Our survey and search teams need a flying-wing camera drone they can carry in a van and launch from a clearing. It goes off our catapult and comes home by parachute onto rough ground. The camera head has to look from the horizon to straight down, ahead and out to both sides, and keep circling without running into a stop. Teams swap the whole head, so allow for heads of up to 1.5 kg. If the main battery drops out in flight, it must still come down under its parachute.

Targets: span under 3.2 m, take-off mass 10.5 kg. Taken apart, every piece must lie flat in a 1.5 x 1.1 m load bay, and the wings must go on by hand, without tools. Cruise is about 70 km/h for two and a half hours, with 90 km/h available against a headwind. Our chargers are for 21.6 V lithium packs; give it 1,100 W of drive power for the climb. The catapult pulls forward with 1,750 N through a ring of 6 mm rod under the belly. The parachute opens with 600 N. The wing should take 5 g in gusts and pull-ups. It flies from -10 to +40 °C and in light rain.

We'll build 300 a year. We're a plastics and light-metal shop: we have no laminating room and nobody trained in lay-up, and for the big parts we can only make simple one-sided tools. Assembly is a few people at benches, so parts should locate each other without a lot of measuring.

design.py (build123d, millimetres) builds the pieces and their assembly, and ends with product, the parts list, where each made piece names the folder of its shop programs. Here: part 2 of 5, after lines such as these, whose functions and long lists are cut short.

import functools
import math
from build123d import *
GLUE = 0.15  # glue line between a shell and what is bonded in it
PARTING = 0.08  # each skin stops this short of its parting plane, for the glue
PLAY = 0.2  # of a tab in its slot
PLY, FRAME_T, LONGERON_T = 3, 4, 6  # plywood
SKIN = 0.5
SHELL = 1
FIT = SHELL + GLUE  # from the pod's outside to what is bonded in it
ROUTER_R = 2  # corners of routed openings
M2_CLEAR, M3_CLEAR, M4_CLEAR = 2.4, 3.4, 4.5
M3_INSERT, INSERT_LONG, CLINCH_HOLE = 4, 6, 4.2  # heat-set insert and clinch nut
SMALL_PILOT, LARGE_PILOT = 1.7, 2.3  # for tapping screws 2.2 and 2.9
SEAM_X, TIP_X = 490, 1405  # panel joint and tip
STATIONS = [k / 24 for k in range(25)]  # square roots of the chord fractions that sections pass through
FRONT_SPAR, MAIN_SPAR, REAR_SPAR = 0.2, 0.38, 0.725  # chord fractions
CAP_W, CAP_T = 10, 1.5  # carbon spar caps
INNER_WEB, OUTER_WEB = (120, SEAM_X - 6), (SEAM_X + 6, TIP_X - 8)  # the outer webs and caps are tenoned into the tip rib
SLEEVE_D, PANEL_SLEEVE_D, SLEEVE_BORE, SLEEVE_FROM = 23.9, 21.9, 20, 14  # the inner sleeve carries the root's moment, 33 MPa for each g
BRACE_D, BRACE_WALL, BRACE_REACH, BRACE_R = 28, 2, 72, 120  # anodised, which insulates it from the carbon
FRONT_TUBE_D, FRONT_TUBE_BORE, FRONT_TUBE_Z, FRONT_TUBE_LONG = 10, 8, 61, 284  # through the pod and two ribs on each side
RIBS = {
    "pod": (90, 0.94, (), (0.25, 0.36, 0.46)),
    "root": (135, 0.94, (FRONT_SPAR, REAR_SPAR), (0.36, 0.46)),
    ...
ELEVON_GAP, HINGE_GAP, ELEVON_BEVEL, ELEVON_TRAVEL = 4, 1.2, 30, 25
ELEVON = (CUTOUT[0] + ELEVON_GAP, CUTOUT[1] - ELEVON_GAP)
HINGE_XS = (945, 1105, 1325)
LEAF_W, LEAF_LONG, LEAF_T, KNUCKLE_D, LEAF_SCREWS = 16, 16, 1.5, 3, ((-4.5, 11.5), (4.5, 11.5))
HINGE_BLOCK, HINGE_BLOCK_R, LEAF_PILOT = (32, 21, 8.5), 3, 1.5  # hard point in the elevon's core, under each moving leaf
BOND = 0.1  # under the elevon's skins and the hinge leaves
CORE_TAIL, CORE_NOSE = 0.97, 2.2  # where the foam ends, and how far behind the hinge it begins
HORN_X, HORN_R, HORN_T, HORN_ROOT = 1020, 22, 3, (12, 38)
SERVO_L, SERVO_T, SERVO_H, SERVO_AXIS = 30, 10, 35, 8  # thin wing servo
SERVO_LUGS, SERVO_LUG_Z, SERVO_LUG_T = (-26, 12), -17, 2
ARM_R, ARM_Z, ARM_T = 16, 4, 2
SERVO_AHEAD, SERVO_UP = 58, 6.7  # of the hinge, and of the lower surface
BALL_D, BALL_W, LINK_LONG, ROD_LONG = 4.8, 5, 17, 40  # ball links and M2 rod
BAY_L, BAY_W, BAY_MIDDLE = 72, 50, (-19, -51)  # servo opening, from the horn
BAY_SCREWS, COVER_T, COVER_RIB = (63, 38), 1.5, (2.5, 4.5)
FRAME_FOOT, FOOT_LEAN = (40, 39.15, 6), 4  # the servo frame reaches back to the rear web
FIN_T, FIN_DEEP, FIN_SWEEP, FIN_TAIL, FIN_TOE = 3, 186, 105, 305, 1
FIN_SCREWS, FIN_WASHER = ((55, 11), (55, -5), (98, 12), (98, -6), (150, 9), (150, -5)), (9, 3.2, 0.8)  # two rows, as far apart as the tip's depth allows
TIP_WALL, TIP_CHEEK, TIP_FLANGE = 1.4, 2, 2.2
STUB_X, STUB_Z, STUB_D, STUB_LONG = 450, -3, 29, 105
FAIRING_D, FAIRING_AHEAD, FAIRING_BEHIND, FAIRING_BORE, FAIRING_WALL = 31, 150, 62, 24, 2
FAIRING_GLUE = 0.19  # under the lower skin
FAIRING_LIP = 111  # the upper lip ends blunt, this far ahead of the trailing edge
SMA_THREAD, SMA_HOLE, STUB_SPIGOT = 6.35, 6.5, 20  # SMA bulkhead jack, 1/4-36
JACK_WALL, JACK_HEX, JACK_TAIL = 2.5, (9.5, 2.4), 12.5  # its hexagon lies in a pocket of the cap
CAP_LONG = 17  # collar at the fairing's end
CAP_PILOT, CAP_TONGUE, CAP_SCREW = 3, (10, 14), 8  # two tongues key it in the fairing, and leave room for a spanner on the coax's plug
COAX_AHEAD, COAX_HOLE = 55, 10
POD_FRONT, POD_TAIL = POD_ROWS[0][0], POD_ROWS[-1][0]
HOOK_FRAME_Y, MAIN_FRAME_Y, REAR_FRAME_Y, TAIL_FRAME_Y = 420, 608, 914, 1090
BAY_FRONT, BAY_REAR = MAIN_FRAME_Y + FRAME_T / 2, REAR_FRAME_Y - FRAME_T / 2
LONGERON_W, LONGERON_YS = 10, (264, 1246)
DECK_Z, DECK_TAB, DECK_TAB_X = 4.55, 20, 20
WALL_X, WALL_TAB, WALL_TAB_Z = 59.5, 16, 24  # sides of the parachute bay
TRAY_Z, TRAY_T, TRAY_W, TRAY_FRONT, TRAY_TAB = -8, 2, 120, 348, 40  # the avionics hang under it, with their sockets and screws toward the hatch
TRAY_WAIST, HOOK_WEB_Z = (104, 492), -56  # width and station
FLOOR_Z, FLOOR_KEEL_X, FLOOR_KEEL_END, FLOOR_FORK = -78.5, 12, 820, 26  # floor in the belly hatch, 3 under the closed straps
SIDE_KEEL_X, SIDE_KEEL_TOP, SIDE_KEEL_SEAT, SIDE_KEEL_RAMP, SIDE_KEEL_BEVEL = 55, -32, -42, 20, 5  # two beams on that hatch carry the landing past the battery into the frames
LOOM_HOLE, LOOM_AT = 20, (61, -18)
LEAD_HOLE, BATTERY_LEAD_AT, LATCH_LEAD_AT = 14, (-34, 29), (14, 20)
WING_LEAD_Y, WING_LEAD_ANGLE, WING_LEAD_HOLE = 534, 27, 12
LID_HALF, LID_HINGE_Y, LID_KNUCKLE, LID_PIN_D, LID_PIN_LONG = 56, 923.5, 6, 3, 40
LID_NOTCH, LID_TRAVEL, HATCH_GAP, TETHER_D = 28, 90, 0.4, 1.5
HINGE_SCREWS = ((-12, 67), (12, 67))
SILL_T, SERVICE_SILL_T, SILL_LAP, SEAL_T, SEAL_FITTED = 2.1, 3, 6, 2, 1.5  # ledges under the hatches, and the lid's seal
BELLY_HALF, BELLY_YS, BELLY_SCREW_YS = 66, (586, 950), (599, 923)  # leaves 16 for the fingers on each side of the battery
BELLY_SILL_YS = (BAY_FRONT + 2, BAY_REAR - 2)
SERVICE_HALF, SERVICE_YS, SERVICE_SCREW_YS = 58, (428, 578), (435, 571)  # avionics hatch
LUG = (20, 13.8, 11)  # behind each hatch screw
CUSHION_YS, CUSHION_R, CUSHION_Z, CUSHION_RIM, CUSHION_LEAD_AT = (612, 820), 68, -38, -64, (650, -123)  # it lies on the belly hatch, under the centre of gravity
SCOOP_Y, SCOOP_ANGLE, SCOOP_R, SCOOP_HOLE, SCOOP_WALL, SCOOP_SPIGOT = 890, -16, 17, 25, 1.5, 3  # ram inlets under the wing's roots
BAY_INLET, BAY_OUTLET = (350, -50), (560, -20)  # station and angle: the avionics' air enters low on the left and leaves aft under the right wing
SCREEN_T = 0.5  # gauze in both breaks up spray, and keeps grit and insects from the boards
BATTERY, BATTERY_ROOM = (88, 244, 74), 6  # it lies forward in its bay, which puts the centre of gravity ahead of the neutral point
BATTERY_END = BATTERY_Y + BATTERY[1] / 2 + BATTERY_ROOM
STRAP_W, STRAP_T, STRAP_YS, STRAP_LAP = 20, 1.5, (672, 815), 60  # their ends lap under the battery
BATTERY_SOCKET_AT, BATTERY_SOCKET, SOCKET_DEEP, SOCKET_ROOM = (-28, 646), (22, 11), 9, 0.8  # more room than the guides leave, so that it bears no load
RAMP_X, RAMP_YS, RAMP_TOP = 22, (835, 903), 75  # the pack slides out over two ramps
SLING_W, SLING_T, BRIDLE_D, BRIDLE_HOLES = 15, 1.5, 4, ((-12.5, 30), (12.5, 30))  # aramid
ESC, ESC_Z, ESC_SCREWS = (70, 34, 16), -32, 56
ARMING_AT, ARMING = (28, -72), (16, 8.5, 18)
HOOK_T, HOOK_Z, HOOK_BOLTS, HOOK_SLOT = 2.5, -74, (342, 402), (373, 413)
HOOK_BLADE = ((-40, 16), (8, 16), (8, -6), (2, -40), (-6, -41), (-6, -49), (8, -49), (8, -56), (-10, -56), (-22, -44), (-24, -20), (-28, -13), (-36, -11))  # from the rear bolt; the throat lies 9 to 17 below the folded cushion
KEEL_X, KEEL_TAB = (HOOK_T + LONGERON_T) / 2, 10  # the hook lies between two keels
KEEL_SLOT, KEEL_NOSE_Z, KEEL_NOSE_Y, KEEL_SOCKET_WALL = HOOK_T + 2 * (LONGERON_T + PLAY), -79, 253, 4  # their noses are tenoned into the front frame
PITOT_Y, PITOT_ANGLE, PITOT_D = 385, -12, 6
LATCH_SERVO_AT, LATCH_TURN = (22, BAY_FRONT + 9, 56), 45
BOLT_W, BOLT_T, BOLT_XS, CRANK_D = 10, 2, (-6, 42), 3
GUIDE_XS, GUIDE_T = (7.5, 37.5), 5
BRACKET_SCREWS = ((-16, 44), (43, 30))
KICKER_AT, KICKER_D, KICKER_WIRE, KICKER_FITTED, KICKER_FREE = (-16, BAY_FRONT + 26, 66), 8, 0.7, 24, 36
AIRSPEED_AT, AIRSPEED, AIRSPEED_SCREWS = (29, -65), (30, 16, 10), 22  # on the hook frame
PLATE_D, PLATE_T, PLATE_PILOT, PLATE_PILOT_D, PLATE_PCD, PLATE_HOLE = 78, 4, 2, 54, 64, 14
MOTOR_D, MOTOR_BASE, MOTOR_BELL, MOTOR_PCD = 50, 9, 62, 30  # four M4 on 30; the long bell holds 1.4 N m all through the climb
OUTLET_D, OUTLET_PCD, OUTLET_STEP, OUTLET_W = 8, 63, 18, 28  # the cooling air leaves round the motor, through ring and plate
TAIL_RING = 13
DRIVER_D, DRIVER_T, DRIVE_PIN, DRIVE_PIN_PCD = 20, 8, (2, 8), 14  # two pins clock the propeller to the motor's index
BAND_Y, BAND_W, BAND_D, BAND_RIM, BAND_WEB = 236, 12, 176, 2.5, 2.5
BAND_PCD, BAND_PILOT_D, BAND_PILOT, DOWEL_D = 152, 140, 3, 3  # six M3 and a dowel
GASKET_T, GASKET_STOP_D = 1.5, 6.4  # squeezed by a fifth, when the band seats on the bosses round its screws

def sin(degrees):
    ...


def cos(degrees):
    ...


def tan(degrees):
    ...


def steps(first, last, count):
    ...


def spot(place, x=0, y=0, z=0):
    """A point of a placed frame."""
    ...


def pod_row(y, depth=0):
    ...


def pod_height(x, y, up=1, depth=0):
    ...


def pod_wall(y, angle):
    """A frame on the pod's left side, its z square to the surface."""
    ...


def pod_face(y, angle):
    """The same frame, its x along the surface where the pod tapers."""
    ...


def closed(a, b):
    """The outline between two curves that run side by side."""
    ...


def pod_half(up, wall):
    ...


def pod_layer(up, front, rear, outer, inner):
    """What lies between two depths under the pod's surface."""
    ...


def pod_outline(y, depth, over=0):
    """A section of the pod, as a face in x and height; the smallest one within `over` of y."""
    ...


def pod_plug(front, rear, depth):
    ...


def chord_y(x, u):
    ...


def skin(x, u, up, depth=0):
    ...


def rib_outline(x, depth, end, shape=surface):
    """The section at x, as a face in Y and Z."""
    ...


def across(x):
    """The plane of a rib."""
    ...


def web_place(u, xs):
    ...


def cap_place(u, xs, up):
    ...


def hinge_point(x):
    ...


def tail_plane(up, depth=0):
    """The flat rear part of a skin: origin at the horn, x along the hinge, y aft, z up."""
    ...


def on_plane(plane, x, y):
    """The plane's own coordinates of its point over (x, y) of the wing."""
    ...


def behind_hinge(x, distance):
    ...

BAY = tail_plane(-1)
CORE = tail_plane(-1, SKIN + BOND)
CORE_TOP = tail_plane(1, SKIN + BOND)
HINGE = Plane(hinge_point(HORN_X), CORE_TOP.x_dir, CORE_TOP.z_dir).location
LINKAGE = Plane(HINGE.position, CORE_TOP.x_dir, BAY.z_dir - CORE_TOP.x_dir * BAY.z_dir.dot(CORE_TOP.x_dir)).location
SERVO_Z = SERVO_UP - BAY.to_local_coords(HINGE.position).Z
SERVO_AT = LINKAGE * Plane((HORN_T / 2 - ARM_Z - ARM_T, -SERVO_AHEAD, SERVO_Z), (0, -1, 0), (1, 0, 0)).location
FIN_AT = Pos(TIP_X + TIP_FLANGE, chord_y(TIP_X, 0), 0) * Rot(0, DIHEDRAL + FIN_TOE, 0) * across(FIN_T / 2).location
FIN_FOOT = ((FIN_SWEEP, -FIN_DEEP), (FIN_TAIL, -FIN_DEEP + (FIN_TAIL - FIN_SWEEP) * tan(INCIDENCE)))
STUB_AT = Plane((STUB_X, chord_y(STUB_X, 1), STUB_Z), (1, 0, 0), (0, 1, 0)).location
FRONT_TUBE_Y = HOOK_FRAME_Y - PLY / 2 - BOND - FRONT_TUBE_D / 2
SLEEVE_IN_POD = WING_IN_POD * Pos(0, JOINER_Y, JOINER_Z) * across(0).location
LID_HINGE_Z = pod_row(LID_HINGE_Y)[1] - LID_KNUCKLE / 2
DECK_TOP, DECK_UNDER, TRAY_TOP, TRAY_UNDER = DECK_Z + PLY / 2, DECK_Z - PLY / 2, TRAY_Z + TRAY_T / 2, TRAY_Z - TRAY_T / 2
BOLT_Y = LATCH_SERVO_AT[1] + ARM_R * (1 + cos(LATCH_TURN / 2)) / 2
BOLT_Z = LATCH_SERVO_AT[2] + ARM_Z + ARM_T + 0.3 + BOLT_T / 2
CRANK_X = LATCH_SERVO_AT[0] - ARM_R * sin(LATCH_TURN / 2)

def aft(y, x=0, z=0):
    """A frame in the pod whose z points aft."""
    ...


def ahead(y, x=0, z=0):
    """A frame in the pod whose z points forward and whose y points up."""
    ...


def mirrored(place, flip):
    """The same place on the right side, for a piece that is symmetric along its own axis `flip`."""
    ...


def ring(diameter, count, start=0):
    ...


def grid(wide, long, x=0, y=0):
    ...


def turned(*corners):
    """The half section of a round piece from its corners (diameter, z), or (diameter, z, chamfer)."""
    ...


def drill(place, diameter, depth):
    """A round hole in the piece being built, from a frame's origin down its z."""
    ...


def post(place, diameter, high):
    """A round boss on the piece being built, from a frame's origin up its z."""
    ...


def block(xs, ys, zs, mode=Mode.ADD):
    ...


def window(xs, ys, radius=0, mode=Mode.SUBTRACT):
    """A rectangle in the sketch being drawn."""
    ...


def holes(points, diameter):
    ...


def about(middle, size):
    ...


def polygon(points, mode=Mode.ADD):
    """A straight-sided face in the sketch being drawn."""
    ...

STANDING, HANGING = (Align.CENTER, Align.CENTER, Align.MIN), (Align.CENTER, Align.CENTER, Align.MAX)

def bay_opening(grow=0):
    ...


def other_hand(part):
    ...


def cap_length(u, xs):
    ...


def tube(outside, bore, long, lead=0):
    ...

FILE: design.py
@functools.cache
def make_left_tip_rib():
    """In the wing's frame, moved to the tip's leading edge. It reaches to the end rib, and both spars are bonded between its cheeks."""
    tip = Pos(-TIP_X, -chord_y(TIP_X, 0), 0)
    face, foot = tip * FIN_AT * Pos(0, 0, -FIN_T / 2), RIBS["end"][0] + PLY / 2 + BOND

    def plug(inboard, outboard, depth, end):
        return tip * Solid.make_loft([(across(x) * rib_outline(x, depth, end)).outer_wire() for x in (inboard, outboard)], ruled=True)

    def spars(grow, beyond):
        """Webs and caps, with so much all round them and beyond their ends."""
        for u in (MAIN_SPAR, REAR_SPAR):
            with Locations(tip * web_place(u, OUTER_WEB[1:]) * Pos(beyond)):
                Box(60, 60, PLY + 2 * grow, align=(Align.MAX, Align.CENTER, Align.CENTER), mode=Mode.SUBTRACT)
        for up in (1, -1):
            with Locations(tip * cap_place(MAIN_SPAR, OUTER_WEB, up) * Pos(cap_length(MAIN_SPAR, OUTER_WEB) + beyond, 0, up * CAP_T / 2)):
                Box(60, CAP_W + 2 * grow, 2 * (CAP_T + grow), align=(Align.MAX, Align.CENTER, Align.CENTER), mode=Mode.SUBTRACT)

    with BuildPart() as cells:
        add(plug(foot - 1, TIP_X - 0.3, SKIN + GLUE + TIP_WALL, REAR_SPAR - 0.025))
        spars(TIP_CHEEK, 15)
        for at in FIN_SCREWS:
            drill(face * Pos(*at), 9, 10)
    with BuildPart() as cap:
        extrude(tip * (across(TIP_X + PARTING) * rib_outline(TIP_X, 0, 1)), 6, dir=(1, 0, 0))
        split(bisect_by=Plane(face), keep=Keep.BOTTOM)
        add(plug(foot, TIP_X + 0.5, SKIN + GLUE, 0.78))
        add(cells.part, mode=Mode.SUBTRACT)
        spars(BOND, BOND)
        for at in FIN_SCREWS:
            drill(face * Pos(*at), M3_INSERT, 11)
    return cap.part


def make_right_tip_rib():
    return other_hand(make_left_tip_rib())


def make_fin():
    top = [skin(TIP_X, t * t, 1) - Vector(0, chord_y(TIP_X, 0), 0) for t in STATIONS]
    with BuildPart() as fin:
        with BuildSketch():
            with BuildLine():
                Spline([(p.Y, p.Z) for p in top])
                Polyline((top[0].Y, top[0].Z), (0.4, -4), *FIN_FOOT, (top[-1].Y, top[-1].Z))
            make_face()
            holes(list(FIN_SCREWS), M3_CLEAR)
        extrude(amount=FIN_T / 2, both=True)
    return fin.part


STUB_SEAT = FAIRING_BEHIND - 12  # floor of the antenna's socket
FAIRING_END = FAIRING_BEHIND - CAP_LONG
CAP_SCREW_AT = Plane((0, FAIRING_D / 2 - 0.5, FAIRING_END - CAP_SCREW), (1, 0, 0), (0, 1, 0)).location


@functools.cache
def make_left_stub_fairing():
    """Along z, which points aft from the trailing edge."""
    def wedge(x):
        return Wire.make_polygon([skin(x, u, up, -GLUE if up > 0 else -FAIRING_GLUE) + Vector(0, GLUE * (u == 1), 0) for u, up in ((0.7, 1), (1, 1), (1, -1), (0.7, -1))])

    radius, hollow, seat = FAIRING_D / 2, FAIRING_D - 2 * FAIRING_WALL, FAIRING_END - CAP_TONGUE[1]
    with BuildPart() as fairing:
        with BuildSketch(Plane.XZ):
            with BuildLine():
                Polyline((radius, -50), (radius, FAIRING_END - 0.6), (radius - 0.6, FAIRING_END), (0, FAIRING_END), (0, -FAIRING_AHEAD), (radius - 6, -FAIRING_AHEAD))
                TangentArc((radius, -50), (radius - 6, -FAIRING_AHEAD), tangent=(0, -1))
            make_face()
        revolve(axis=Axis.Z)
        add(STUB_AT.inverse() * Solid.make_loft([wedge(STUB_X - 25), wedge(STUB_X + 25)], ruled=True), mode=Mode.SUBTRACT)
        revolve(turned((0, -FAIRING_LIP), (hollow - 8, -FAIRING_LIP), (hollow, -COAX_AHEAD), (hollow, seat - 3), (FAIRING_BORE, seat),
                       (FAIRING_BORE, FAIRING_END - 0.6), (FAIRING_BORE + 1.2, FAIRING_END), (0, FAIRING_END)), mode=Mode.SUBTRACT)
        for side in (1, -1):  # keyway of the cap's lower tongue
            block((side * (CAP_TONGUE[0] / 2 + PLAY), side * (CAP_TONGUE[0] / 2 + 3)), (FAIRING_BORE / 2 - 4, FAIRING_BORE / 2), (FAIRING_END - CAP_TONGUE[1], FAIRING_END - CAP_PILOT - 0.5))
        drill(CAP_SCREW_AT * Pos(0, 0, 1), 6.5, 1)
        drill(CAP_SCREW_AT, M3_CLEAR, 4)
        block(about(0, FAIRING_D), (-radius, STUB_Z), (-FAIRING_AHEAD, -FAIRING_LIP), Mode.SUBTRACT)
    return fairing.part


def make_right_stub_fairing():
    return other_hand(make_left_stub_fairing())


def make_jack_cap():
    """In the fairing's frame. With its one screw out it is drawn off aft, with the jack and the coax's plug."""
    spigot, socket, floor = FAIRING_BORE - 2 * PLAY, STUB_SPIGOT + 0.4, STUB_SEAT - JACK_WALL
    with BuildPart() as cap:
        revolve(turned((spigot - 6, FAIRING_END - CAP_TONGUE[1]), (spigot, FAIRING_END - CAP_TONGUE[1], 0.6), (spigot, FAIRING_END), (FAIRING_D, FAIRING_END, 0.6), (FAIRING_D, FAIRING_BEHIND, 1), (socket, FAIRING_BEHIND, 0.6),
                       (socket, STUB_SEAT), (SMA_HOLE, STUB_SEAT), (SMA_HOLE, FAIRING_END), (spigot - 6, FAIRING_END)))
        for side in (1, -1):
            block((side * CAP_TONGUE[0] / 2, side * FAIRING_D), about(0, FAIRING_D), (0, FAIRING_END - CAP_PILOT), Mode.SUBTRACT)
        with BuildSketch(Plane.XY.offset(floor)):
            RegularPolygon((JACK_HEX[0] + PLAY) / 2, 6, major_radius=False)
        extrude(amount=FAIRING_END - floor, mode=Mode.SUBTRACT)
        post(CAP_SCREW_AT * Pos(0, 0, -9), 7, 4)
        drill(CAP_SCREW_AT, LARGE_PILOT, 10)
    return cap.part


def make_antenna():
    """z = 0 at the floor of its socket."""
    neck, tip = FAIRING_BEHIND - STUB_SEAT, FAIRING_BEHIND - STUB_SEAT + STUB_LONG
    with BuildPart() as stub:
        revolve(turned((0, 8.5), (SMA_THREAD, 8.5), (SMA_THREAD, 3), (STUB_SPIGOT, 3, 0.5), (STUB_SPIGOT, neck), (STUB_D, neck, 0.5), (STUB_D, tip), (0, tip)))
        fillet(stub.edges().filter_by(GeomType.CIRCLE).sort_by(Axis.Z)[-1], 5)
    return stub.part


def make_antenna_jack():
    """z = 0 on the outside of its wall; it takes a plug at each end."""
    with BuildPart() as jack:
        with BuildSketch(Plane.XY.offset(-JACK_WALL)):
            RegularPolygon(JACK_HEX[0] / 2, 6, major_radius=False)
        extrude(amount=-JACK_HEX[1])
        post(Pos(0, 0, -JACK_TAIL), SMA_THREAD, JACK_TAIL + 8)
    return jack.part


COAX_PLUG = (5.5, 8, 19)  # thread, nut and whole length


def make_coax_plug():
    """z = 0 at the floor of its thread."""
    deep, nut_long, whole = COAX_PLUG
    with BuildPart() as plug:
        with BuildSketch(Plane.XY.offset(deep)):
            RegularPolygon(4, 6, major_radius=False)
        extrude(amount=-nut_long)
        post(Pos(0, 0, deep - whole), 4.5, whole - nut_long)
        drill(Pos(0, 0, deep), SMA_THREAD, deep)
    return plug.part


def make_jack_nut():
    with BuildPart() as piece:
        with BuildSketch():
            RegularPolygon(4, 6, major_radius=False)
            holes([(0, 0)], SMA_THREAD)
        extrude(amount=2)
    return piece.part


# ================================================================ Elevons and their linkage
def elevon_skin(up):
    plane = tail_plane(up, SKIN / 2)
    with BuildPart() as sheet:
        with BuildSketch():
            nose = [on_plane(plane, x, behind_hinge(x, HINGE_GAP) if up > 0 else CORE.from_local_coords(corner).Y) for x, corner in zip(ELEVON, core_corners())]
            polygon(nose + [on_plane(plane, x, chord_y(x, 1) - 2.5 * (up < 0)) for x in ELEVON[::-1]])
            if up < 0:
                window(about(0, HORN_T + 0.4), (HORN_ROOT[0] - 0.5, HORN_ROOT[1] + 0.5))
        extrude(amount=SKIN / 2, both=True)
    return sheet.part


def make_elevon_upper_skin():
    return elevon_skin(1)


def make_elevon_lower_skin():
    return elevon_skin(-1)


def core_height(x, y):
    top = Plane(CORE.location.inverse() * CORE_TOP.location)
    return top.origin.Z - (top.z_dir.X * (x - top.origin.X) + top.z_dir.Y * (y - top.origin.Y)) / top.z_dir.Z


def core_corners():
    """The core's underside: foot of the bevel inboard and outboard, then the tail outboard and inboard."""
    feet = []
    for x in ELEVON:
        high = core_height(*on_plane(CORE, x, behind_hinge(x, CORE_NOSE)))
        feet.append(on_plane(CORE, x, behind_hinge(x, CORE_NOSE + high * tan(ELEVON_BEVEL))))
    return feet + [on_plane(CORE, x, chord_y(x, CORE_TAIL)) for x in ELEVON[::-1]]


def core_outline():
    return [on_plane(CORE, x, behind_hinge(x, -4)) for x in ELEVON] + core_corners()[2:]


def block_pockets():
    """Middle and floor of the pocket for each hinge block."""
    return [(at.X, round(at.Z + KNUCKLE_D / 2 - HINGE_BLOCK[2] - PLAY, 1)) for at in (CORE.to_local_coords(hinge_point(x)) for x in HINGE_XS)]


BLOCK_POCKET = (HINGE_BLOCK[0] + 2 * GLUE, HINGE_BLOCK[1] + GLUE)
HORN_SLOT = (HORN_ROOT[0] - 2, HORN_ROOT[1] + 2)


@functools.cache
def make_left_elevon_core():
    a, b = (Vector(corner) for corner in core_corners()[:2])
    back = Vector(0, 0, 1).cross(b - a).normalized()
    with BuildPart() as core:
        with BuildSketch():
            polygon(core_outline())
            with Locations((0, sum(HORN_SLOT) / 2)):
                SlotOverall(HORN_SLOT[1] - HORN_SLOT[0], HORN_T + 0.3, rotation=90, mode=Mode.SUBTRACT)
        extrude(amount=20)
        split(bisect_by=Plane(CORE.location.inverse() * CORE_TOP.location), keep=Keep.BOTTOM)
        split(bisect_by=Plane(a, z_dir=back * cos(ELEVON_BEVEL) + Vector(0, 0, sin(ELEVON_BEVEL))), keep=Keep.TOP)
        for x, floor in block_pockets():
            with BuildSketch(Plane.XY.offset(floor)):
                window(about(x, BLOCK_POCKET[0]), (-10, BLOCK_POCKET[1]), HINGE_BLOCK_R, Mode.ADD)
            extrude(amount=20, mode=Mode.SUBTRACT)
    return core.part


def make_right_elevon_core():
    return other_hand(make_left_elevon_core())


def make_hinge_block():
    """About the hinge's axis, z square to the upper skin; its floor and walls lie as the core's pocket does, and its front has the core's bevel."""
    wide, long, deep = HINGE_BLOCK
    level, top = HINGE.inverse() * LINKAGE, KNUCKLE_D / 2
    with BuildPart() as hard_point:
        with BuildSketch(Plane(level).offset(top - deep)):
            window(about(0, wide), (-10, long), HINGE_BLOCK_R, Mode.ADD)
        extrude(amount=2 * deep)
        split(bisect_by=Plane.XY.offset(top), keep=Keep.BOTTOM)
        split(bisect_by=Plane(level * Plane((0, CORE_NOSE, top), z_dir=(0, cos(ELEVON_BEVEL), sin(ELEVON_BEVEL))).location), keep=Keep.TOP)
        block(about(0, LEAF_W + 2 * PLAY), (0, LEAF_LONG + PLAY), (top - LEAF_T, top), Mode.SUBTRACT)
        for at in LEAF_SCREWS:
            drill(Pos(*at), LEAF_PILOT, deep)
    return hard_point.part


def make_elevon_horn():
    """About the hinge axis: x aft, y up."""
    under, (front, rear) = SERVO_Z - SERVO_UP, HORN_ROOT
    top = [under + SKIN + BOND + core_height(0, y) for y in HORN_ROOT]
    with BuildPart() as horn:
        with BuildSketch():
            polygon([(front, top[0]), (front, under - 0.8), (-1.5, -HORN_R + 3.7), (1, -HORN_R - 3.85), (rear, under - 1.5), (rear, top[1])])
            with Locations((0, -HORN_R)):
                Circle(4)
            holes([(0, -HORN_R)], 2.2)
        extrude(amount=HORN_T / 2, both=True)
    return horn.part


def hinge_leaf(side):
    """The pin lies along x; the fixed leaf (side -1) carries it in two knuckles."""
    top, middle = KNUCKLE_D / 2, 6
    with BuildPart() as leaf:
        block(about(0, LEAF_W), (0, side * LEAF_LONG), (top - LEAF_T, top))
        post(across(-LEAF_W / 2).location, KNUCKLE_D, LEAF_W)
        if side < 0:
            block(about(0, middle + 0.2), about(0, KNUCKLE_D + 0.8), (-2, 2), Mode.SUBTRACT)
            post(across(-LEAF_W / 2).location, 1, LEAF_W)
        else:
            for end in (1, -1):
                block((end * middle / 2, end * LEAF_W), about(0, KNUCKLE_D + 0.8), (-2, 2), Mode.SUBTRACT)
            drill(across(LEAF_W / 2).location, 1.06, LEAF_W)
            for at in LEAF_SCREWS:
                drill(Pos(*at, top), 2.2, LEAF_T)
                with Locations((*at, top)):
                    Cone(1, 2, 1, align=HANGING, mode=Mode.SUBTRACT)
    return leaf.part


def make_servo_case():
    """The output leaves at the origin, along z."""
    with BuildPart() as case:
        block((SERVO_AXIS - SERVO_L, SERVO_AXIS), about(0, SERVO_T), (-SERVO_H, 0))
        chamfer(case.edges().filter_by(Axis.Z), 0.8)
        with BuildSketch(Plane.XZ):
            with Locations((sum(SERVO_LUGS) / 2, SERVO_LUG_Z)):
                SlotCenterToCenter(SERVO_LUGS[1] - SERVO_LUGS[0], 7)
            holes([(x, SERVO_LUG_Z) for x in SERVO_LUGS], M2_CLEAR)
        extrude(amount=SERVO_LUG_T / 2, both=True)
        drill(Pos(), 6, 6)
    return case.part


def make_servo_arm():
    """Output shaft with its arm, which points along x."""
    with BuildPart() as arm:
        revolve(turned((0, -5.95), (5.94, -5.95), (5.94, 0.3), (9, 0.3), (9, ARM_Z + ARM_T), (0, ARM_Z + ARM_T)))
        with BuildSketch(Plane.XY.offset(ARM_Z)):
            with Locations((ARM_R / 2, 0)):
                SlotCenterToCenter(ARM_R, 5.5)
            holes([(ARM_R, 0)], 2)
        extrude(amount=ARM_T)
    return arm.part


def make_link_socket():
    """About its ball, the shank along x."""
    with BuildPart() as socket:
        Cylinder(3.6, 3)
        post(across(2.8).location, 4, LINK_LONG - 2.8)
        Sphere(BALL_D / 2 + 0.03, mode=Mode.SUBTRACT)
        drill(across(LINK_LONG).location, 2, 11)
    return socket.part


def make_link_ball():
    with BuildPart() as ball:
        Sphere(BALL_D / 2)
        Cylinder(1.7, BALL_W)
        Cylinder(1.05, BALL_W, mode=Mode.SUBTRACT)
    return ball.part


BAY_SCREWS_AT = grid(*BAY_SCREWS, *BAY_MIDDLE)
FRAME_Z = SKIN + GLUE  # the servo frame's underside, over the outer surface


def make_servo_frame():
    """About the middle of the opening; it is bonded inside the lower skin, and the cover lies flush in its rebate."""
    with BuildPart() as frame:
        with BuildSketch():
            RectangleRounded(BAY_L + 14, BAY_W + 12, 8)
            RectangleRounded(BAY_SCREWS[0] - 7, BAY_W - 2, 2, mode=Mode.SUBTRACT)
        extrude(amount=4.2)
        wide, reach, high = FRAME_FOOT
        with BuildSketch(Plane.YZ):
            polygon([(BAY_W / 2 + 3, 0), (reach, 0), (reach + high * tan(FOOT_LEAN), high), (BAY_W / 2 + 3, high)])
        extrude(amount=wide / 2, both=True)
        for at in grid(*BAY_SCREWS):
            post(Pos(*at), 6, 7)
            drill(Pos(*at, 7), SMALL_PILOT, 7)
        extrude(Pos(-BAY_MIDDLE[0], -BAY_MIDDLE[1]) * bay_opening(), COVER_T - FRAME_Z, mode=Mode.SUBTRACT)
    return frame.part


def servo_lug(x):
    """Under a lug of the elevon servo, z away from the cover."""
    return SERVO_AT * Plane((x, SERVO_LUG_T / 2, SERVO_LUG_Z), (1, 0, 0), (0, -1, 0)).location


@functools.cache
def make_left_servo_cover():
    with BuildPart() as cover:
        extrude(bay_opening(-0.3), COVER_T)
        for x in SERVO_LUGS:
            lug = BAY.location.inverse() * servo_lug(x)
            block(about(BAY_MIDDLE[0], BAY_SCREWS[0] - 9), about(lug.position.Y, COVER_RIB[0]), (0, COVER_RIB[1]))
            post(lug * Pos(0, 0, -4.8), 5.6, 4.8)
            drill(lug, SMALL_PILOT, 7)
        with BuildSketch():
            with Locations(BAY_SCREWS_AT):
                Circle(M2_CLEAR / 2)
            window((-4, HORN_T / 2 + 0.8), about(-SERVO_AHEAD, 19), 1, Mode.ADD)
        extrude(amount=2, both=True, mode=Mode.SUBTRACT)
    return cover.part


def make_right_servo_cover():
    return other_hand(make_left_servo_cover())


# ================================================================ Pod shells and hatches
LID_YS = (BAY_FRONT + 1, LID_HINGE_Y)
SCOOPS = [*((side, pod_face(SCOOP_Y, SCOOP_ANGLE)) for side in (1, -1)), (1, pod_face(*BAY_INLET)), (-1, pod_face(*BAY_OUTLET) * Pos(0, 0, BOND) * Rot(0, 0, 180))]
POD_HOLES = {  # frames at the holes' mouths, with their diameters
    1: [(side, mouth, diameter) for mouth, diameter in (
        (SLEEVE_IN_POD * Pos(0, 0, 100), SLEEVE_D + 0.6),
        (pod_wall(WING_LEAD_Y, WING_LEAD_ANGLE) * Pos(0, 0, 15), WING_LEAD_HOLE),
        (Pos(0, FRONT_TUBE_Y, FRONT_TUBE_Z) * across(85).location, FRONT_TUBE_D + PLAY),
    ) for side in (1, -1)],
    -1: [(1, pod_wall(PITOT_Y, PITOT_ANGLE) * Pos(0, 0, 15), PITOT_D + 0.2), *((side, place * Pos(0, 0, 15), SCOOP_HOLE) for side, place in SCOOPS)],
}
HOOK_Y = HOOK_FRAME_Y - PLY / 2  # front of the hook frame


def lid_opening():
    with BuildSketch() as opening:
        window(about(0, 2 * LID_HALF), LID_YS, 8, Mode.ADD)
        window(about(0, 2 * LID_NOTCH), (LID_HINGE_Y - 10, LID_HINGE_Y + 6), ROUTER_R, Mode.ADD)
    return opening.sketch


def belly_openings():
    with BuildSketch() as openings:
        window(about(0, 2 * BELLY_HALF), BELLY_YS, 8, Mode.ADD)
        window(about(0, 2 * SERVICE_HALF), SERVICE_YS, 8, Mode.ADD)
        window(about(0, 5), HOOK_SLOT, ROUTER_R, Mode.ADD)
    return openings.sketch


def pod_shell(up, openings):
    with BuildPart() as shell:
        add(pod_half(up, SHELL))
        extrude(openings, up * 120, mode=Mode.SUBTRACT)
        for side, place, diameter in POD_HOLES[up]:
            drill(place if side > 0 else mirrored(place, "y"), diameter, 30)
    return shell.part


def make_upper_shell():
    return pod_shell(1, lid_opening())


def make_lower_shell():
    return pod_shell(-1, belly_openings())


LID_TONGUE, KNUCKLE_TAB = 12, 18  # half width of the lid's knuckle, and its reach under the lid
LID_TAIL = LID_HINGE_Y - LID_KNUCKLE / 2 - 0.6
TETHER_AT = (LID_TAIL - KNUCKLE_TAB + 4, LID_HINGE_Z + 0.7)
CATCH_XS, CATCH_FOOT, CATCH_PLAY = (-2.6, GUIDE_XS[0] - GUIDE_T / 2 - 0.4), BOLT_Z - 7.5, 0.4
FUNNEL, BOLT_RAMP = (2.2, 4), (4.5, 1.5)  # across and in height: what centres the catch, and what draws it down
JAW_FLARE = 55


def lid_axis(x):
    return Pos(0, LID_HINGE_Y, LID_HINGE_Z) * across(x).location


def hatch(up, outline):
    with BuildPart() as panel:
        add(pod_half(up, SHELL))
        extrude(outline, up * 120, mode=Mode.INTERSECT)
    return panel.part


def lid_outline():
    with BuildSketch() as outline:
        window(about(0, 2 * (LID_HALF - HATCH_GAP)), (LID_YS[0] + HATCH_GAP, LID_HINGE_Y - HATCH_GAP), 8, Mode.ADD)
        window(about(0, 2 * LID_NOTCH), (LID_TAIL, LID_HINGE_Y + 6), ROUTER_R)
    return outline.sketch


def make_parachute_lid():
    return hatch(1, lid_outline())

def make_lid_knuckle():
    """Its tab is bonded under the lid. It hooks under the pin from ahead; the upper jaw is cut back, so that the open lid rolls off over the hinge's bar."""
    half, front = LID_TONGUE - 0.3, LID_TAIL - KNUCKLE_TAB
    with BuildPart() as knuckle:
        add(pod_plug(front - 1, LID_TAIL + 1, FIT))
        add(pod_plug(LID_TAIL + GLUE, LID_HINGE_Y + 1, 0))
        block((-half, half), (front, LID_HINGE_Y - HATCH_GAP), (LID_HINGE_Z - 1.5, 120), Mode.INTERSECT)
        post(lid_axis(-half), LID_KNUCKLE + 0.2, 2 * half)
        drill(lid_axis(LID_TONGUE), LID_PIN_D + 0.25, 2 * LID_TONGUE)
        block(about(0, 2 * LID_TONGUE), (LID_HINGE_Y, LID_HINGE_Y + LID_KNUCKLE), about(LID_HINGE_Z, LID_PIN_D + 0.25), Mode.SUBTRACT)
        with Locations(Pos(0, LID_HINGE_Y, LID_HINGE_Z) * Rot(JAW_FLARE, 0, 0)):
            Box(2 * LID_TONGUE, LID_KNUCKLE, LID_PIN_D + 0.25, align=(Align.CENTER, Align.MIN, Align.CENTER), mode=Mode.SUBTRACT)
        block(about(0, 2 * LID_TONGUE), (LID_HINGE_Y, LID_HINGE_Y + LID_KNUCKLE), (LID_HINGE_Z, LID_HINGE_Z + LID_KNUCKLE), Mode.SUBTRACT)
        block(about(0, 2 * LID_TONGUE), (LID_HINGE_Y + 1.8, LID_HINGE_Y + LID_KNUCKLE), about(LID_HINGE_Z, 2 * LID_KNUCKLE), Mode.SUBTRACT)
        drill(Pos(0, *TETHER_AT) * across(LID_TONGUE).location, TETHER_D + 0.5, 2 * LID_TONGUE)
    return knuckle.part


def wedge(corners, ys):
    """Cuts a prism along y from the piece being built; its corners are (x, z)."""
    extrude(Face(Wire.make_polygon([(x, ys[0], z) for x, z in corners])), ys[1] - ys[0], dir=(0, 1, 0), mode=Mode.SUBTRACT)


def make_lid_catch():
    """Bonded under the lid; it hooks under the bolt, and the kicker spring bears on it."""
    x, y, z = KICKER_AT
    seat, front, rear = z + KICKER_FITTED, BOLT_Y - 3, BOLT_Y + BOLT_W + 1
    with BuildPart() as catch:
        block(CATCH_XS, (front, rear), (CATCH_FOOT, 120))
        block((x - 7, CATCH_XS[1] + 6), (front, rear + 3), (seat + 1.5, 120))
        post(Pos(x, y, seat), KICKER_D + 1, 20)
        add(pod_plug(front - 5, rear + 8, FIT), mode=Mode.INTERSECT)
        block((-5, 5), about(BOLT_Y, BOLT_W + 2), about(BOLT_Z + 0.1, BOLT_T + 0.6), Mode.SUBTRACT)
        mouth, floor = CATCH_XS[1], BOLT_Z - BOLT_T / 2 - 0.2
        wedge([(mouth, floor), (mouth - BOLT_RAMP[0], floor), (mouth, floor - BOLT_RAMP[1])], about(BOLT_Y, BOLT_W + 2))
        for face, inward in zip(CATCH_XS, (1, -1)):
            wedge([(face, CATCH_FOOT), (face + inward * FUNNEL[0], CATCH_FOOT), (face, CATCH_FOOT + FUNNEL[1])], (front, rear))
    return catch.part


def lid_rim(inset):
    """The band under the lid's edge, between the bay's walls and frames; it is open at the knuckle."""
    with BuildSketch() as rim:
        window(about(0, 2 * (WALL_X - PLY / 2 - BOND)), (BAY_FRONT + BOND, BAY_REAR - BOND), mode=Mode.ADD)
        window(about(0, 2 * (LID_HALF - SILL_LAP + inset)), (LID_YS[0] + SILL_LAP - inset, BAY_REAR - SILL_LAP - 1 + inset), 8)
        window(about(0, 2 * LID_TONGUE + 2), (BAY_REAR - 20, BAY_REAR))
    return rim.sketch


def make_lid_sill():
    """It carries the seal, and keeps the bridle off the shell's cut edge."""
    with BuildPart() as sill:
        add(pod_layer(1, BAY_FRONT - 2, BAY_REAR + 2, SHELL + SEAL_FITTED, SHELL + SEAL_FITTED + SILL_T))
        extrude(lid_rim(0), 120, mode=Mode.INTERSECT)
    return sill.part


def make_lid_seal():
    with BuildPart() as seal:
        add(pod_layer(1, BAY_FRONT - 2, BAY_REAR + 2, SHELL + SEAL_FITTED - SEAL_T, SHELL + SEAL_FITTED))
        extrude(lid_rim(2), 120, mode=Mode.INTERSECT)
    return seal.part


def make_lid_hinge():
    """About the lid's axis; it is screwed to the back of the rear frame."""
    back, foot = REAR_FRAME_Y + FRAME_T / 2 - LID_HINGE_Y, HINGE_SCREWS[0][1] - 6 - LID_HINGE_Z
    half = LID_PIN_LONG / 2
    with BuildPart() as hinge:
        block((-half, half), (back, 5.4), (foot, -LID_KNUCKLE / 2 - 1.5))
        block(about(0, 2 * LID_TONGUE), (LID_KNUCKLE / 2 + 0.3, 5.4), (-5, 2.2))  # the open lid is levered off over this bar
        for x in (-half, LID_TONGUE):
            post(across(x).location, LID_KNUCKLE, half - LID_TONGUE)
            block((x, x + half - LID_TONGUE), about(0, LID_KNUCKLE), (-5, 0))
        drill(across(half).location, LID_PIN_D + BOND, LID_PIN_LONG)
        for x, z in HINGE_SCREWS:
            drill(ahead(back, x, z - LID_HINGE_Z), LARGE_PILOT, 12)
    return hinge.part


ARMING_Y = REAR_FRAME_Y + FRAME_T / 2 + ARMING[1] / 2 + 0.1


def belly(y):
    """A frame on the keel line, its z square to the surface."""
    slope = (pod_row(y + 1)[2] - pod_row(y - 1)[2]) / 2
    return Plane((0, y, -pod_row(y)[2]), (1, 0, 0), (0, -slope, -1)).location


def belly_outline():
    with BuildSketch() as outline:
        window(about(0, 2 * (BELLY_HALF - HATCH_GAP)), (BELLY_YS[0] + HATCH_GAP, BELLY_YS[1] - HATCH_GAP), 8, Mode.ADD)
        window(about(ARMING_AT[0], ARMING[0] + 3), about(ARMING_Y, ARMING[1] + 3), ROUTER_R)
    return outline.sketch


CUSHION_HOLE_AT, CUSHION_HOLE = pod_wall(*CUSHION_LEAD_AT) * Pos(0, 0, 2), 8  # for the cushion's lead


def make_belly_hatch():
    with BuildPart() as panel:
        add(hatch(-1, belly_outline()))
        for y in BELLY_SCREW_YS:
            drill(belly(y) * Pos(0, 0, 2), M3_CLEAR, 5)
        drill(CUSHION_HOLE_AT, CUSHION_HOLE, 5)
    return panel.part


def service_outline():
    with BuildSketch() as outline:
        window(about(0, 2 * (SERVICE_HALF - HATCH_GAP)), (SERVICE_YS[0] + HATCH_GAP, SERVICE_YS[1] - HATCH_GAP), 8, Mode.ADD)
    return outline.sketch


SERVICE_RIM = round(pod_height(SERVICE_HALF - HATCH_GAP, SERVICE_YS[1], -1), 1)  # its long edges are trimmed level


def make_avionics_hatch():
    with BuildPart() as panel:
        add(hatch(-1, service_outline()))
        split(bisect_by=Plane.XY.offset(SERVICE_RIM), keep=Keep.BOTTOM)
        for y in SERVICE_SCREW_YS:
            drill(belly(y) * Pos(0, 0, 2), M3_CLEAR, 5)
    return panel.part


def ledge_top(ys, half):
    front, rear = (Vector(0, y, pod_height(half, y, -1) + SILL_LAP + 2) for y in ys)
    return Plane(front, z_dir=Vector(1, 0, 0).cross(rear - front))


def ledge(ys, half, thick):
    """It is bonded inside the lower shell, and a hatch lies flush on it; it has no seal, so that the pod drains."""
    with BuildPart() as layer:
        add(pod_layer(-1, *ys, FIT, FIT + thick))
        split(bisect_by=ledge_top(ys, half), keep=Keep.BOTTOM)
    return layer.part


def make_left_belly_sill():
    with BuildPart() as sill:
        add(ledge(BELLY_SILL_YS, BELLY_HALF, SILL_T))
        split(bisect_by=Plane.YZ.offset(BELLY_HALF - SILL_LAP), keep=Keep.TOP)
    return sill.part


def make_right_belly_sill():
    return other_hand(make_left_belly_sill())


def make_avionics_sill():
    ys = (HOOK_FRAME_Y + PLY / 2 + BOND, BELLY_SCREW_YS[0] - LUG[1] / 2 - PLAY)
    with BuildPart() as sill:
        add(ledge(ys, SERVICE_HALF, SERVICE_SILL_T))
        with BuildSketch():
            window(about(0, 2 * (SERVICE_HALF - SILL_LAP)), (SERVICE_YS[0] + 4, SERVICE_YS[1] - 4), 4, Mode.ADD)
            for y in SERVICE_SCREW_YS:
                window(about(0, 16), about(y, 14), 4)
        extrude(amount=-120, mode=Mode.SUBTRACT)
        for y in SERVICE_SCREW_YS:
            post(belly(y) * Pos(0, 0, -LUG[2]), 10, LUG[2] - FIT - 1)
            drill(belly(y), M3_INSERT, LUG[2] + 2)
    return sill.part


def make_air_screen():
    """In its scoop's frame, across the end of the spigot."""
    with BuildPart() as gauze:
        post(Pos(0, 0, -SCOOP_SPIGOT - BOND - SCREEN_T), SCOOP_HOLE - 0.4, SCREEN_T)
    return gauze.part


def make_air_scoop():
    """z = 0 on the pod's wall; the mouth faces -x."""
    outside, wall_r = SCOOP_R + SCOOP_WALL, pod_row(SCOOP_Y)[0] + 4

    def hood(radius):
        with BuildSketch() as half:
            Ellipse(radius + 6, radius)
            window((-30, 0), (0, radius), mode=Mode.ADD)
            window((-SCOOP_R, 30), (0, 30), mode=Mode.INTERSECT)
        return half.sketch

    def pod(grow):
        return Pos(0, 0, -wall_r) * Rot(0, 90, 0) * Solid.make_cylinder(wall_r + grow, 80, Plane.XY.offset(-40))

    with BuildPart() as room:
        revolve(hood(SCOOP_R), Axis.X)
        add(pod(GLUE + 1), mode=Mode.SUBTRACT)
    with BuildPart() as scoop:
        revolve(hood(outside), Axis.X)
        add(pod(GLUE), mode=Mode.SUBTRACT)
        post(Pos(0, 0, -SCOOP_SPIGOT), SCOOP_HOLE - 0.4, SCOOP_SPIGOT + 1)
        add(room.part, mode=Mode.SUBTRACT)
        drill(Pos(0, 0, 2), SCOOP_HOLE - 2.4, 6)
    return scoop.part


def hatch_lug(y):
    wide, long, high = LUG
    with BuildPart() as lug:
        add(pod_plug(y - long, y + long, SHELL + 0.02))
        block(about(0, wide), about(y, long), (-120, high - pod_row(y)[2]), Mode.INTERSECT)
        drill(belly(y), M3_INSERT, high + 2)
    return lug.part


def make_front_lug():
    return hatch_lug(BELLY_SCREW_YS[0])


def make_rear_lug():
    return hatch_lug(BELLY_SCREW_YS[1])


# ================================================================ Pod structure
def former(y, thick):
    """A frame's outline, notched for the longerons."""
    inner = min(pod_row(y + k * thick / 2, FIT)[0] for k in (-1, 1)) - LONGERON_W - BOND
    with BuildSketch() as outline:
        add(pod_outline(y, FIT, thick / 2))
        for side in (1, -1):
            window((side * inner, side * 100), about(0, LONGERON_T + PLAY))
    return outline.sketch


def bay_frame(y):
    """What the two thick frames have in common: slots for deck and walls, and holes for the looms."""
    with BuildSketch() as outline:
        add(former(y, FRAME_T))
        for side in (1, -1):
            window(about(side * DECK_TAB_X, DECK_TAB + PLAY), about(DECK_Z, PLY + PLAY))
            window(about(side * WALL_X, PLY + PLAY), about(WALL_TAB_Z, WALL_TAB + PLAY))
            holes([(side * LOOM_AT[0], LOOM_AT[1])], LOOM_HOLE)
    return outline.sketch


def hatch_seats(fork):
    """Notches in a frame's lower edge, on which the belly hatch's floor and side keels bear."""
    for side in (1, -1):
        window((side * fork / 2, side * (SIDE_KEEL_X - 12)), (-100, FLOOR_Z + PLY / 2 + BOND / 2))
        window(about(side * SIDE_KEEL_X, LONGERON_T + 3 * PLAY), (-100, SIDE_KEEL_SEAT + BOND / 2))


AIRSPEED_SCREWS_AT = [(AIRSPEED_AT[0] + side * AIRSPEED_SCREWS / 2, AIRSPEED_AT[1]) for side in (1, -1)]


def make_hook_frame():
    with BuildPart() as frame:
        with BuildSketch():
            add(former(HOOK_FRAME_Y, PLY))
            with BuildSketch(mode=Mode.SUBTRACT):
                add(pod_outline(HOOK_FRAME_Y, 19))
                window((-90, 90), (HOOK_WEB_Z, -100))
            holes(AIRSPEED_SCREWS_AT, M3_CLEAR)
            window(about(0, KEEL_SLOT), about(HOOK_Z, KEEL_TAB + PLAY))
        extrude(amount=PLY / 2, both=True)
    return frame.part


def make_main_frame():
    with BuildPart() as frame:
        with BuildSketch():
            add(bay_frame(MAIN_FRAME_Y))
            window(about(0, TRAY_TAB + 1), about(TRAY_Z, TRAY_T + 1))
            holes([BATTERY_LEAD_AT, LATCH_LEAD_AT], LEAD_HOLE)
            holes(list(BRACKET_SCREWS), M3_CLEAR)
            window((-36, 36), (-40, -22), 8)
            hatch_seats(FLOOR_FORK - 3 * PLAY)
        extrude(amount=FRAME_T / 2, both=True)
    return frame.part


def make_rear_frame():
    with BuildPart() as frame:
        with BuildSketch():
            add(bay_frame(REAR_FRAME_Y))
            holes([*HINGE_SCREWS, *((side * ESC_SCREWS / 2, ESC_Z) for side in (1, -1))], M3_CLEAR)
            window(about(0, 2 * LID_TONGUE + 1), (LID_HINGE_Z - 2, 100))
            holes(list(BRIDLE_HOLES), BRIDLE_D + 2)
            window((-19, 19), (-67, -5), 6)  # the cooling air passes over and under the controller
        extrude(amount=FRAME_T / 2, both=True)
    return frame.part


BATTERY_FRAME_Y = BATTERY_END + PLY / 2
FLOOR_YS = (BAY_FRONT - FRAME_T + 0.5, BATTERY_END + PLY + 2)  # the floor and the side keels reach under both frames


def make_battery_frame():
    """Half a frame under the deck; the battery bears on it at launch."""
    with BuildPart() as frame:
        with BuildSketch():
            add(former(BATTERY_FRAME_Y, PLY))
            window((-100, 100), (DECK_Z - PLY / 2 - BOND / 2, 100))
            holes([(side * LOOM_AT[0], LOOM_AT[1]) for side in (1, -1)], LOOM_HOLE)
            with BuildSketch(mode=Mode.SUBTRACT):  # the belly's sills pass under it
                window((-100, 100), (pod_height(BELLY_HALF, BAY_REAR, -1) + SILL_LAP + 1, -100), mode=Mode.ADD)
                add(pod_outline(BATTERY_FRAME_Y, FIT + SILL_T + 0.5, PLY / 2), mode=Mode.SUBTRACT)
            hatch_seats(-PLAY)
        extrude(amount=PLY / 2, both=True)
    return frame.part


def make_tail_frame():
    with BuildPart() as frame:
        with BuildSketch():
            add(former(TAIL_FRAME_Y, PLY))
            Circle(pod_row(TAIL_FRAME_Y)[0] - 19, mode=Mode.SUBTRACT)
        extrude(amount=PLY / 2, both=True)
    return frame.part


def side_line(first, last, depth):
    return [(pod_row(y, depth)[0], y) for y in steps(first, last, round((last - first) / 30))]


def make_longeron():
    """It laps the seam between the two shells."""
    outer, inner = side_line(*LONGERON_YS, FIT), side_line(*LONGERON_YS, FIT + LONGERON_W)
    with BuildPart() as strip:
        with BuildSketch():
            add(Face(closed(Edge.make_spline(outer), Edge.make_spline(inner))))
        extrude(amount=LONGERON_T / 2, both=True)
    return strip.part


def make_deck():
    """The battery hangs under it and the parachute lies on it."""
    edge = side_line(BAY_FRONT + BOND, BAY_REAR - BOND, FIT + 0.5)
    with BuildPart() as deck:
        with BuildSketch():
            add(Face(closed(Edge.make_spline(edge), Edge.make_spline([(-x, y) for x, y in edge]))))
            for side in (1, -1):
                window(about(side * DECK_TAB_X, DECK_TAB), (BAY_FRONT - FRAME_T, BAY_REAR + FRAME_T), mode=Mode.ADD)
                for y in STRAP_YS:
                    window(about(side * (BATTERY[0] + STRAP_T) / 2, STRAP_T + 2), about(y, STRAP_W + 2), 1)
            window(about(BATTERY_SOCKET_AT[0], BATTERY_SOCKET[0] + 0.4), about(BATTERY_SOCKET_AT[1], BATTERY_SOCKET[1] + 0.4))
        extrude(amount=PLY / 2, both=True)
    return deck.part


def make_bay_wall():
    """x aft, y up; the dihedral brace is bonded through it."""
    top = [(y, pod_height(WALL_X + PLY / 2, y, 1, FIT)) for y in steps(BAY_FRONT + BOND, BAY_REAR - BOND, 8)]
    brace = spot(SLEEVE_IN_POD, 0, 0, WALL_X)
    with BuildPart() as wall:
        with BuildSketch():
            add(Face(closed(Edge.make_spline(top), Edge.make_line((top[0][0], DECK_TOP + 0.05), (top[-1][0], DECK_TOP + 0.05)))))
            window((BAY_FRONT - FRAME_T, BAY_REAR + FRAME_T), about(WALL_TAB_Z, WALL_TAB), mode=Mode.ADD)
            holes([(brace.Y, brace.Z)], BRACE_D + 0.4)
            holes([(y, 31) for y in (770, 820, 870)], 28)
        extrude(amount=PLY / 2, both=True)
    return wall.part


def make_ramp():
    """x aft, y up."""
    foot, back = DECK_TOP + 0.05, BAY_REAR - BOND
    with BuildPart() as ramp:
        with BuildSketch():
            polygon([(RAMP_YS[0], foot), (back, foot), (back, RAMP_TOP), (RAMP_YS[1], RAMP_TOP), (RAMP_YS[0], foot + 1.5)])
            holes([(back - 23, foot + 21)], 26)
        extrude(amount=FRAME_T / 2, both=True)
    return ramp.part


def make_cushion_floor():
    """It closes the belly hatch to a box, which shields the battery and bears on the frames at both ends."""
    def half_width(y):
        half, _, bottom = pod_row(y, FIT)
        return half * math.sqrt(1 - ((FLOOR_Z - PLY / 2) / bottom) ** 2)

    edge = [(half_width(y), y) for y in steps(*FLOOR_YS, 6)]
    with BuildPart() as floor:
        with BuildSketch():
            add(Face(closed(Edge.make_spline(edge), Edge.make_spline([(-x, y) for x, y in edge]))))
            window(about(0, FLOOR_FORK), (0, BAY_FRONT + 1))
        extrude(amount=PLY / 2, both=True)
    return floor.part


def make_floor_keel():
    """x aft, y up."""
    ys, top = (BAY_FRONT + 2, FLOOR_KEEL_END), FLOOR_Z - PLY / 2 - 0.05
    edge = [(y, pod_height(FLOOR_KEEL_X + PLY / 2, y, -1, FIT)) for y in steps(*ys, 6)]
    with BuildPart() as keel:
        with BuildSketch():
            add(Face(closed(Edge.make_spline(edge), Edge.make_line((ys[0], top), (ys[1], top)))))
        extrude(amount=PLY / 2, both=True)
    return keel.part


def side_keel_foot():
    """Its lower edge, which runs on past both ends."""
    return [(y, pod_height(SIDE_KEEL_X + LONGERON_T / 2 - SIDE_KEEL_BEVEL, y, -1, FIT)) for y in steps(FLOOR_YS[0] - 10, FLOOR_YS[1] + 10, 7)]


@functools.cache
def make_left_side_keel():
    """x aft, y up, z outboard; its foot is bevelled to the hatch, and its front end is low enough for the cushion's plug."""
    def under_foot(lift, z):
        foot = Edge.make_spline([(y, high + lift, z) for y, high in side_keel_foot()])
        return closed(foot, Edge.make_line(*(((foot @ t).X, -100, z) for t in (0, 1))))

    front, rear, face = CUSHION_LEAD_AT[0], BATTERY_END - 2, LONGERON_T / 2
    with BuildPart() as keel:
        with BuildSketch():
            polygon([(FLOOR_YS[0], -90), (FLOOR_YS[0], SIDE_KEEL_SEAT), (front, SIDE_KEEL_SEAT), (front + SIDE_KEEL_RAMP, SIDE_KEEL_TOP),
                     (rear - SIDE_KEEL_RAMP, SIDE_KEEL_TOP), (rear, SIDE_KEEL_SEAT), (FLOOR_YS[1], SIDE_KEEL_SEAT), (FLOOR_YS[1], -90)])
            add(Face(under_foot(0, 0)), mode=Mode.SUBTRACT)
        extrude(amount=face, both=True)
        add(Solid.make_loft([under_foot(SIDE_KEEL_BEVEL + z - face, z) for z in (-face - 1, face + 1)], ruled=True), mode=Mode.SUBTRACT)
    return keel.part


def make_right_side_keel():
    return other_hand(make_left_side_keel())


BAND_SCREWS_AT, DOWEL_AT = ring(BAND_PCD, 6), (0, BAND_PCD / 2)
BAND_BACK = BAND_Y + BAND_W


def make_front_frame():
    back, bore, pocket = LONGERON_YS[0] - 0.3, 2 * pod_row(POD_FRONT)[0] - 6, about(KEEL_NOSE_Z, KEEL_TAB + PLAY)
    with BuildPart() as frame:
        add(pod_plug(POD_FRONT, back, FIT))
        drill(ahead(POD_FRONT + 3), bore, 20)
        block(about(0, KEEL_SLOT + 2 * KEEL_SOCKET_WALL), (POD_FRONT + 1, back), (-bore / 2 - 0.5, pocket[1] + KEEL_SOCKET_WALL))
        block(about(0, KEEL_SLOT), (KEEL_NOSE_Y - PLAY, back), pocket, Mode.SUBTRACT)
        for x, z in (*BAND_SCREWS_AT, DOWEL_AT):
            post(aft(POD_FRONT + 1, x, z), 9, 8)
        drill(ahead(POD_FRONT), BAND_PILOT_D + 0.2, 20)
        drill(aft(BAND_BACK + BAND_PILOT + 0.4), BAND_PILOT_D + 0.2, 5)
        for x, z in BAND_SCREWS_AT:
            post(aft(BAND_BACK, x, z), GASKET_STOP_D, 3)
            drill(ahead(BAND_BACK, x, z), M3_INSERT, 11)
        drill(ahead(POD_FRONT, *DOWEL_AT), DOWEL_D + BOND, 7)
    return frame.part


PLATE_SCREWS_AT = ring(PLATE_PCD, 4, 45)


def make_tail_ring():
    with BuildPart() as collar:
        add(pod_plug(POD_TAIL - TAIL_RING, POD_TAIL + 0.2, FIT))
        drill(aft(POD_TAIL + 1), PLATE_PILOT_D + 0.2, 20)
        block(about(0, OUTLET_W + 12), (MOTOR_Y - MOTOR_BASE - MOTOR_BELL, POD_TAIL - TAIL_RING + 1), (-MOTOR_D / 2 - 4, -MOTOR_D / 2 - 2.2))  # keeps the leads off the motor's bell
        with BuildSketch(Plane.XZ.offset(-POD_TAIL - 1)):  # four channels right through; the motor's leads slide in along the lowest
            Rectangle(OUTLET_W, PLATE_D)
            Rectangle(PLATE_D, OUTLET_W)
            Circle((OUTLET_PCD + OUTLET_D) / 2, mode=Mode.INTERSECT)
        extrude(amount=TAIL_RING + 5, mode=Mode.SUBTRACT)
        for x, z in PLATE_SCREWS_AT:
            drill(aft(POD_TAIL + 0.2, x, z), M3_INSERT, 9)
    return collar.part


def make_hook_keel():
    """x aft, y up; it spreads the catapult's pull along the lower shell, and its ends bear in the front frame and the hook frame."""
    edge = [(y, pod_height(KEEL_X + LONGERON_T / 2, y, -1, FIT)) for y in steps(LONGERON_YS[0] + 2, HOOK_Y - BOND, 5)]
    with BuildPart() as keel:
        with BuildSketch():
            add(Face(closed(Edge.make_spline(edge), Edge.make_line((edge[0][0], HOOK_Z + 6), (edge[-1][0], HOOK_Z + 16)))))
            window((HOOK_Y - 5, HOOK_Y + PLY), about(HOOK_Z, KEEL_TAB), mode=Mode.ADD)
            window((KEEL_NOSE_Y, edge[0][0] + 5), about(KEEL_NOSE_Z, KEEL_TAB), mode=Mode.ADD)
            holes([(y, HOOK_Z) for y in HOOK_BOLTS], M4_CLEAR)
        extrude(amount=LONGERON_T / 2, both=True)
    return keel.part


def make_launch_hook():
    """About its rear bolt: x aft, y up; the catapult's ring slips off aft, under the cushion and the parked propeller."""
    with BuildPart() as hook:
        with BuildSketch():
            polygon([(HOOK_BOLTS[0] - HOOK_BOLTS[1] - 7, side * 8) for side in (-1, 1)] + list(HOOK_BLADE))
            fillet(vertices(), 2)
            holes([(y - HOOK_BOLTS[1], 0) for y in HOOK_BOLTS], M4_CLEAR)
        extrude(amount=HOOK_T / 2, both=True)
    return hook.part


# ================================================================ Parachute latch
LATCH_SERVO = Pos(*LATCH_SERVO_AT)
LATCH_LUGS = [(LATCH_SERVO_AT[0] + x, LATCH_SERVO_AT[2] + SERVO_LUG_Z) for x in SERVO_LUGS]


def make_latch_bracket():
    face = BAY_FRONT + 3
    with BuildPart() as bracket:
        with BuildSketch(Plane.XZ.offset(-BAY_FRONT)):
            polygon([(-23, 34), (-8, 34), (28, 34), (36, 25), (48, 25), (48, 70), (36, 74), (-23, 74)])
        extrude(amount=-3)
        for x, z in BRACKET_SCREWS:
            post(aft(BAY_FRONT, x, z), 7, 10)
            drill(ahead(BAY_FRONT, x, z), LARGE_PILOT, 10)
        for x, z in LATCH_LUGS:
            lug = LATCH_SERVO_AT[1] - SERVO_LUG_T / 2
            post(aft(face, x, z), 5.6, lug - face)
            drill(aft(lug, x, z), SMALL_PILOT, 7)
        for x in GUIDE_XS:
            block(about(x, GUIDE_T), (face, BOLT_Y + BOLT_W / 2 + 3), (BOLT_Z - 4.5, BOLT_Z + 6))
        cheek, rear, top = CATCH_XS[0] - CATCH_PLAY, BOLT_Y + BOLT_W / 2 + 3, BOLT_Z + 6
        block((cheek - 1, CATCH_XS[1]), (LATCH_SERVO_AT[1] + SERVO_T / 2 + 1, rear), (CATCH_FOOT - 4.1, CATCH_FOOT - 0.1))  # the shut lid rests here
        block((cheek - 7.5, cheek), (face, rear), (CATCH_FOOT - 4.1, top))
        block((BOLT_XS[0] - 1, 50), about(BOLT_Y, BOLT_W + 0.4), about(BOLT_Z, BOLT_T + 0.3), Mode.SUBTRACT)
        for wall, outward in ((cheek, -1), (CATCH_XS[1] + CATCH_PLAY, 1)):
            wedge([(wall, top), (wall + outward * FUNNEL[0], top), (wall, top - FUNNEL[1])], (face + 4, rear))
        x, y, z = KICKER_AT
        block(about(x, KICKER_D + 4), (face, y + KICKER_D / 2 + 2), (z - 3, z + 8))
        drill(Pos(x, y, z + 8), KICKER_D + 0.4, 8)
    return bracket.part


def make_latch_bolt():
    """About the slot that the crank pin runs in."""
    tip, tail = (x - CRANK_X for x in BOLT_XS)
    with BuildPart() as bolt:
        with BuildSketch():
            window((tip, tail), about(0, BOLT_W), mode=Mode.ADD)
            chamfer(vertices().group_by(Axis.X)[0], 1.5)
            SlotOverall(CRANK_D + 2.6, CRANK_D + 0.2, rotation=90, mode=Mode.SUBTRACT)
        extrude(amount=BOLT_T / 2, both=True)
    return bolt.part


def make_kicker_spring():
    return tube(KICKER_D, KICKER_D - 2 * KICKER_WIRE, KICKER_FITTED)


def make_crank_pin():
    with BuildPart() as pin:
        revolve(turned((0, -ARM_T), (2, -ARM_T), (2, 0), (CRANK_D, 0), (CRANK_D, 2.6), (5, 2.6), (5, 4.2, 0.3), (0, 4.2)))
    return pin.part


# ================================================================ Propeller drive
PLATE_Y = POD_TAIL + 0.2
MOTOR_Y = PLATE_Y - PLATE_PILOT
OUTLETS_AT = [at for k in (-1, 0, 1) for at in ring(OUTLET_PCD, 4, k * OUTLET_STEP)]
DRIVE_PINS_AT = ring(DRIVE_PIN_PCD, 2, 90)
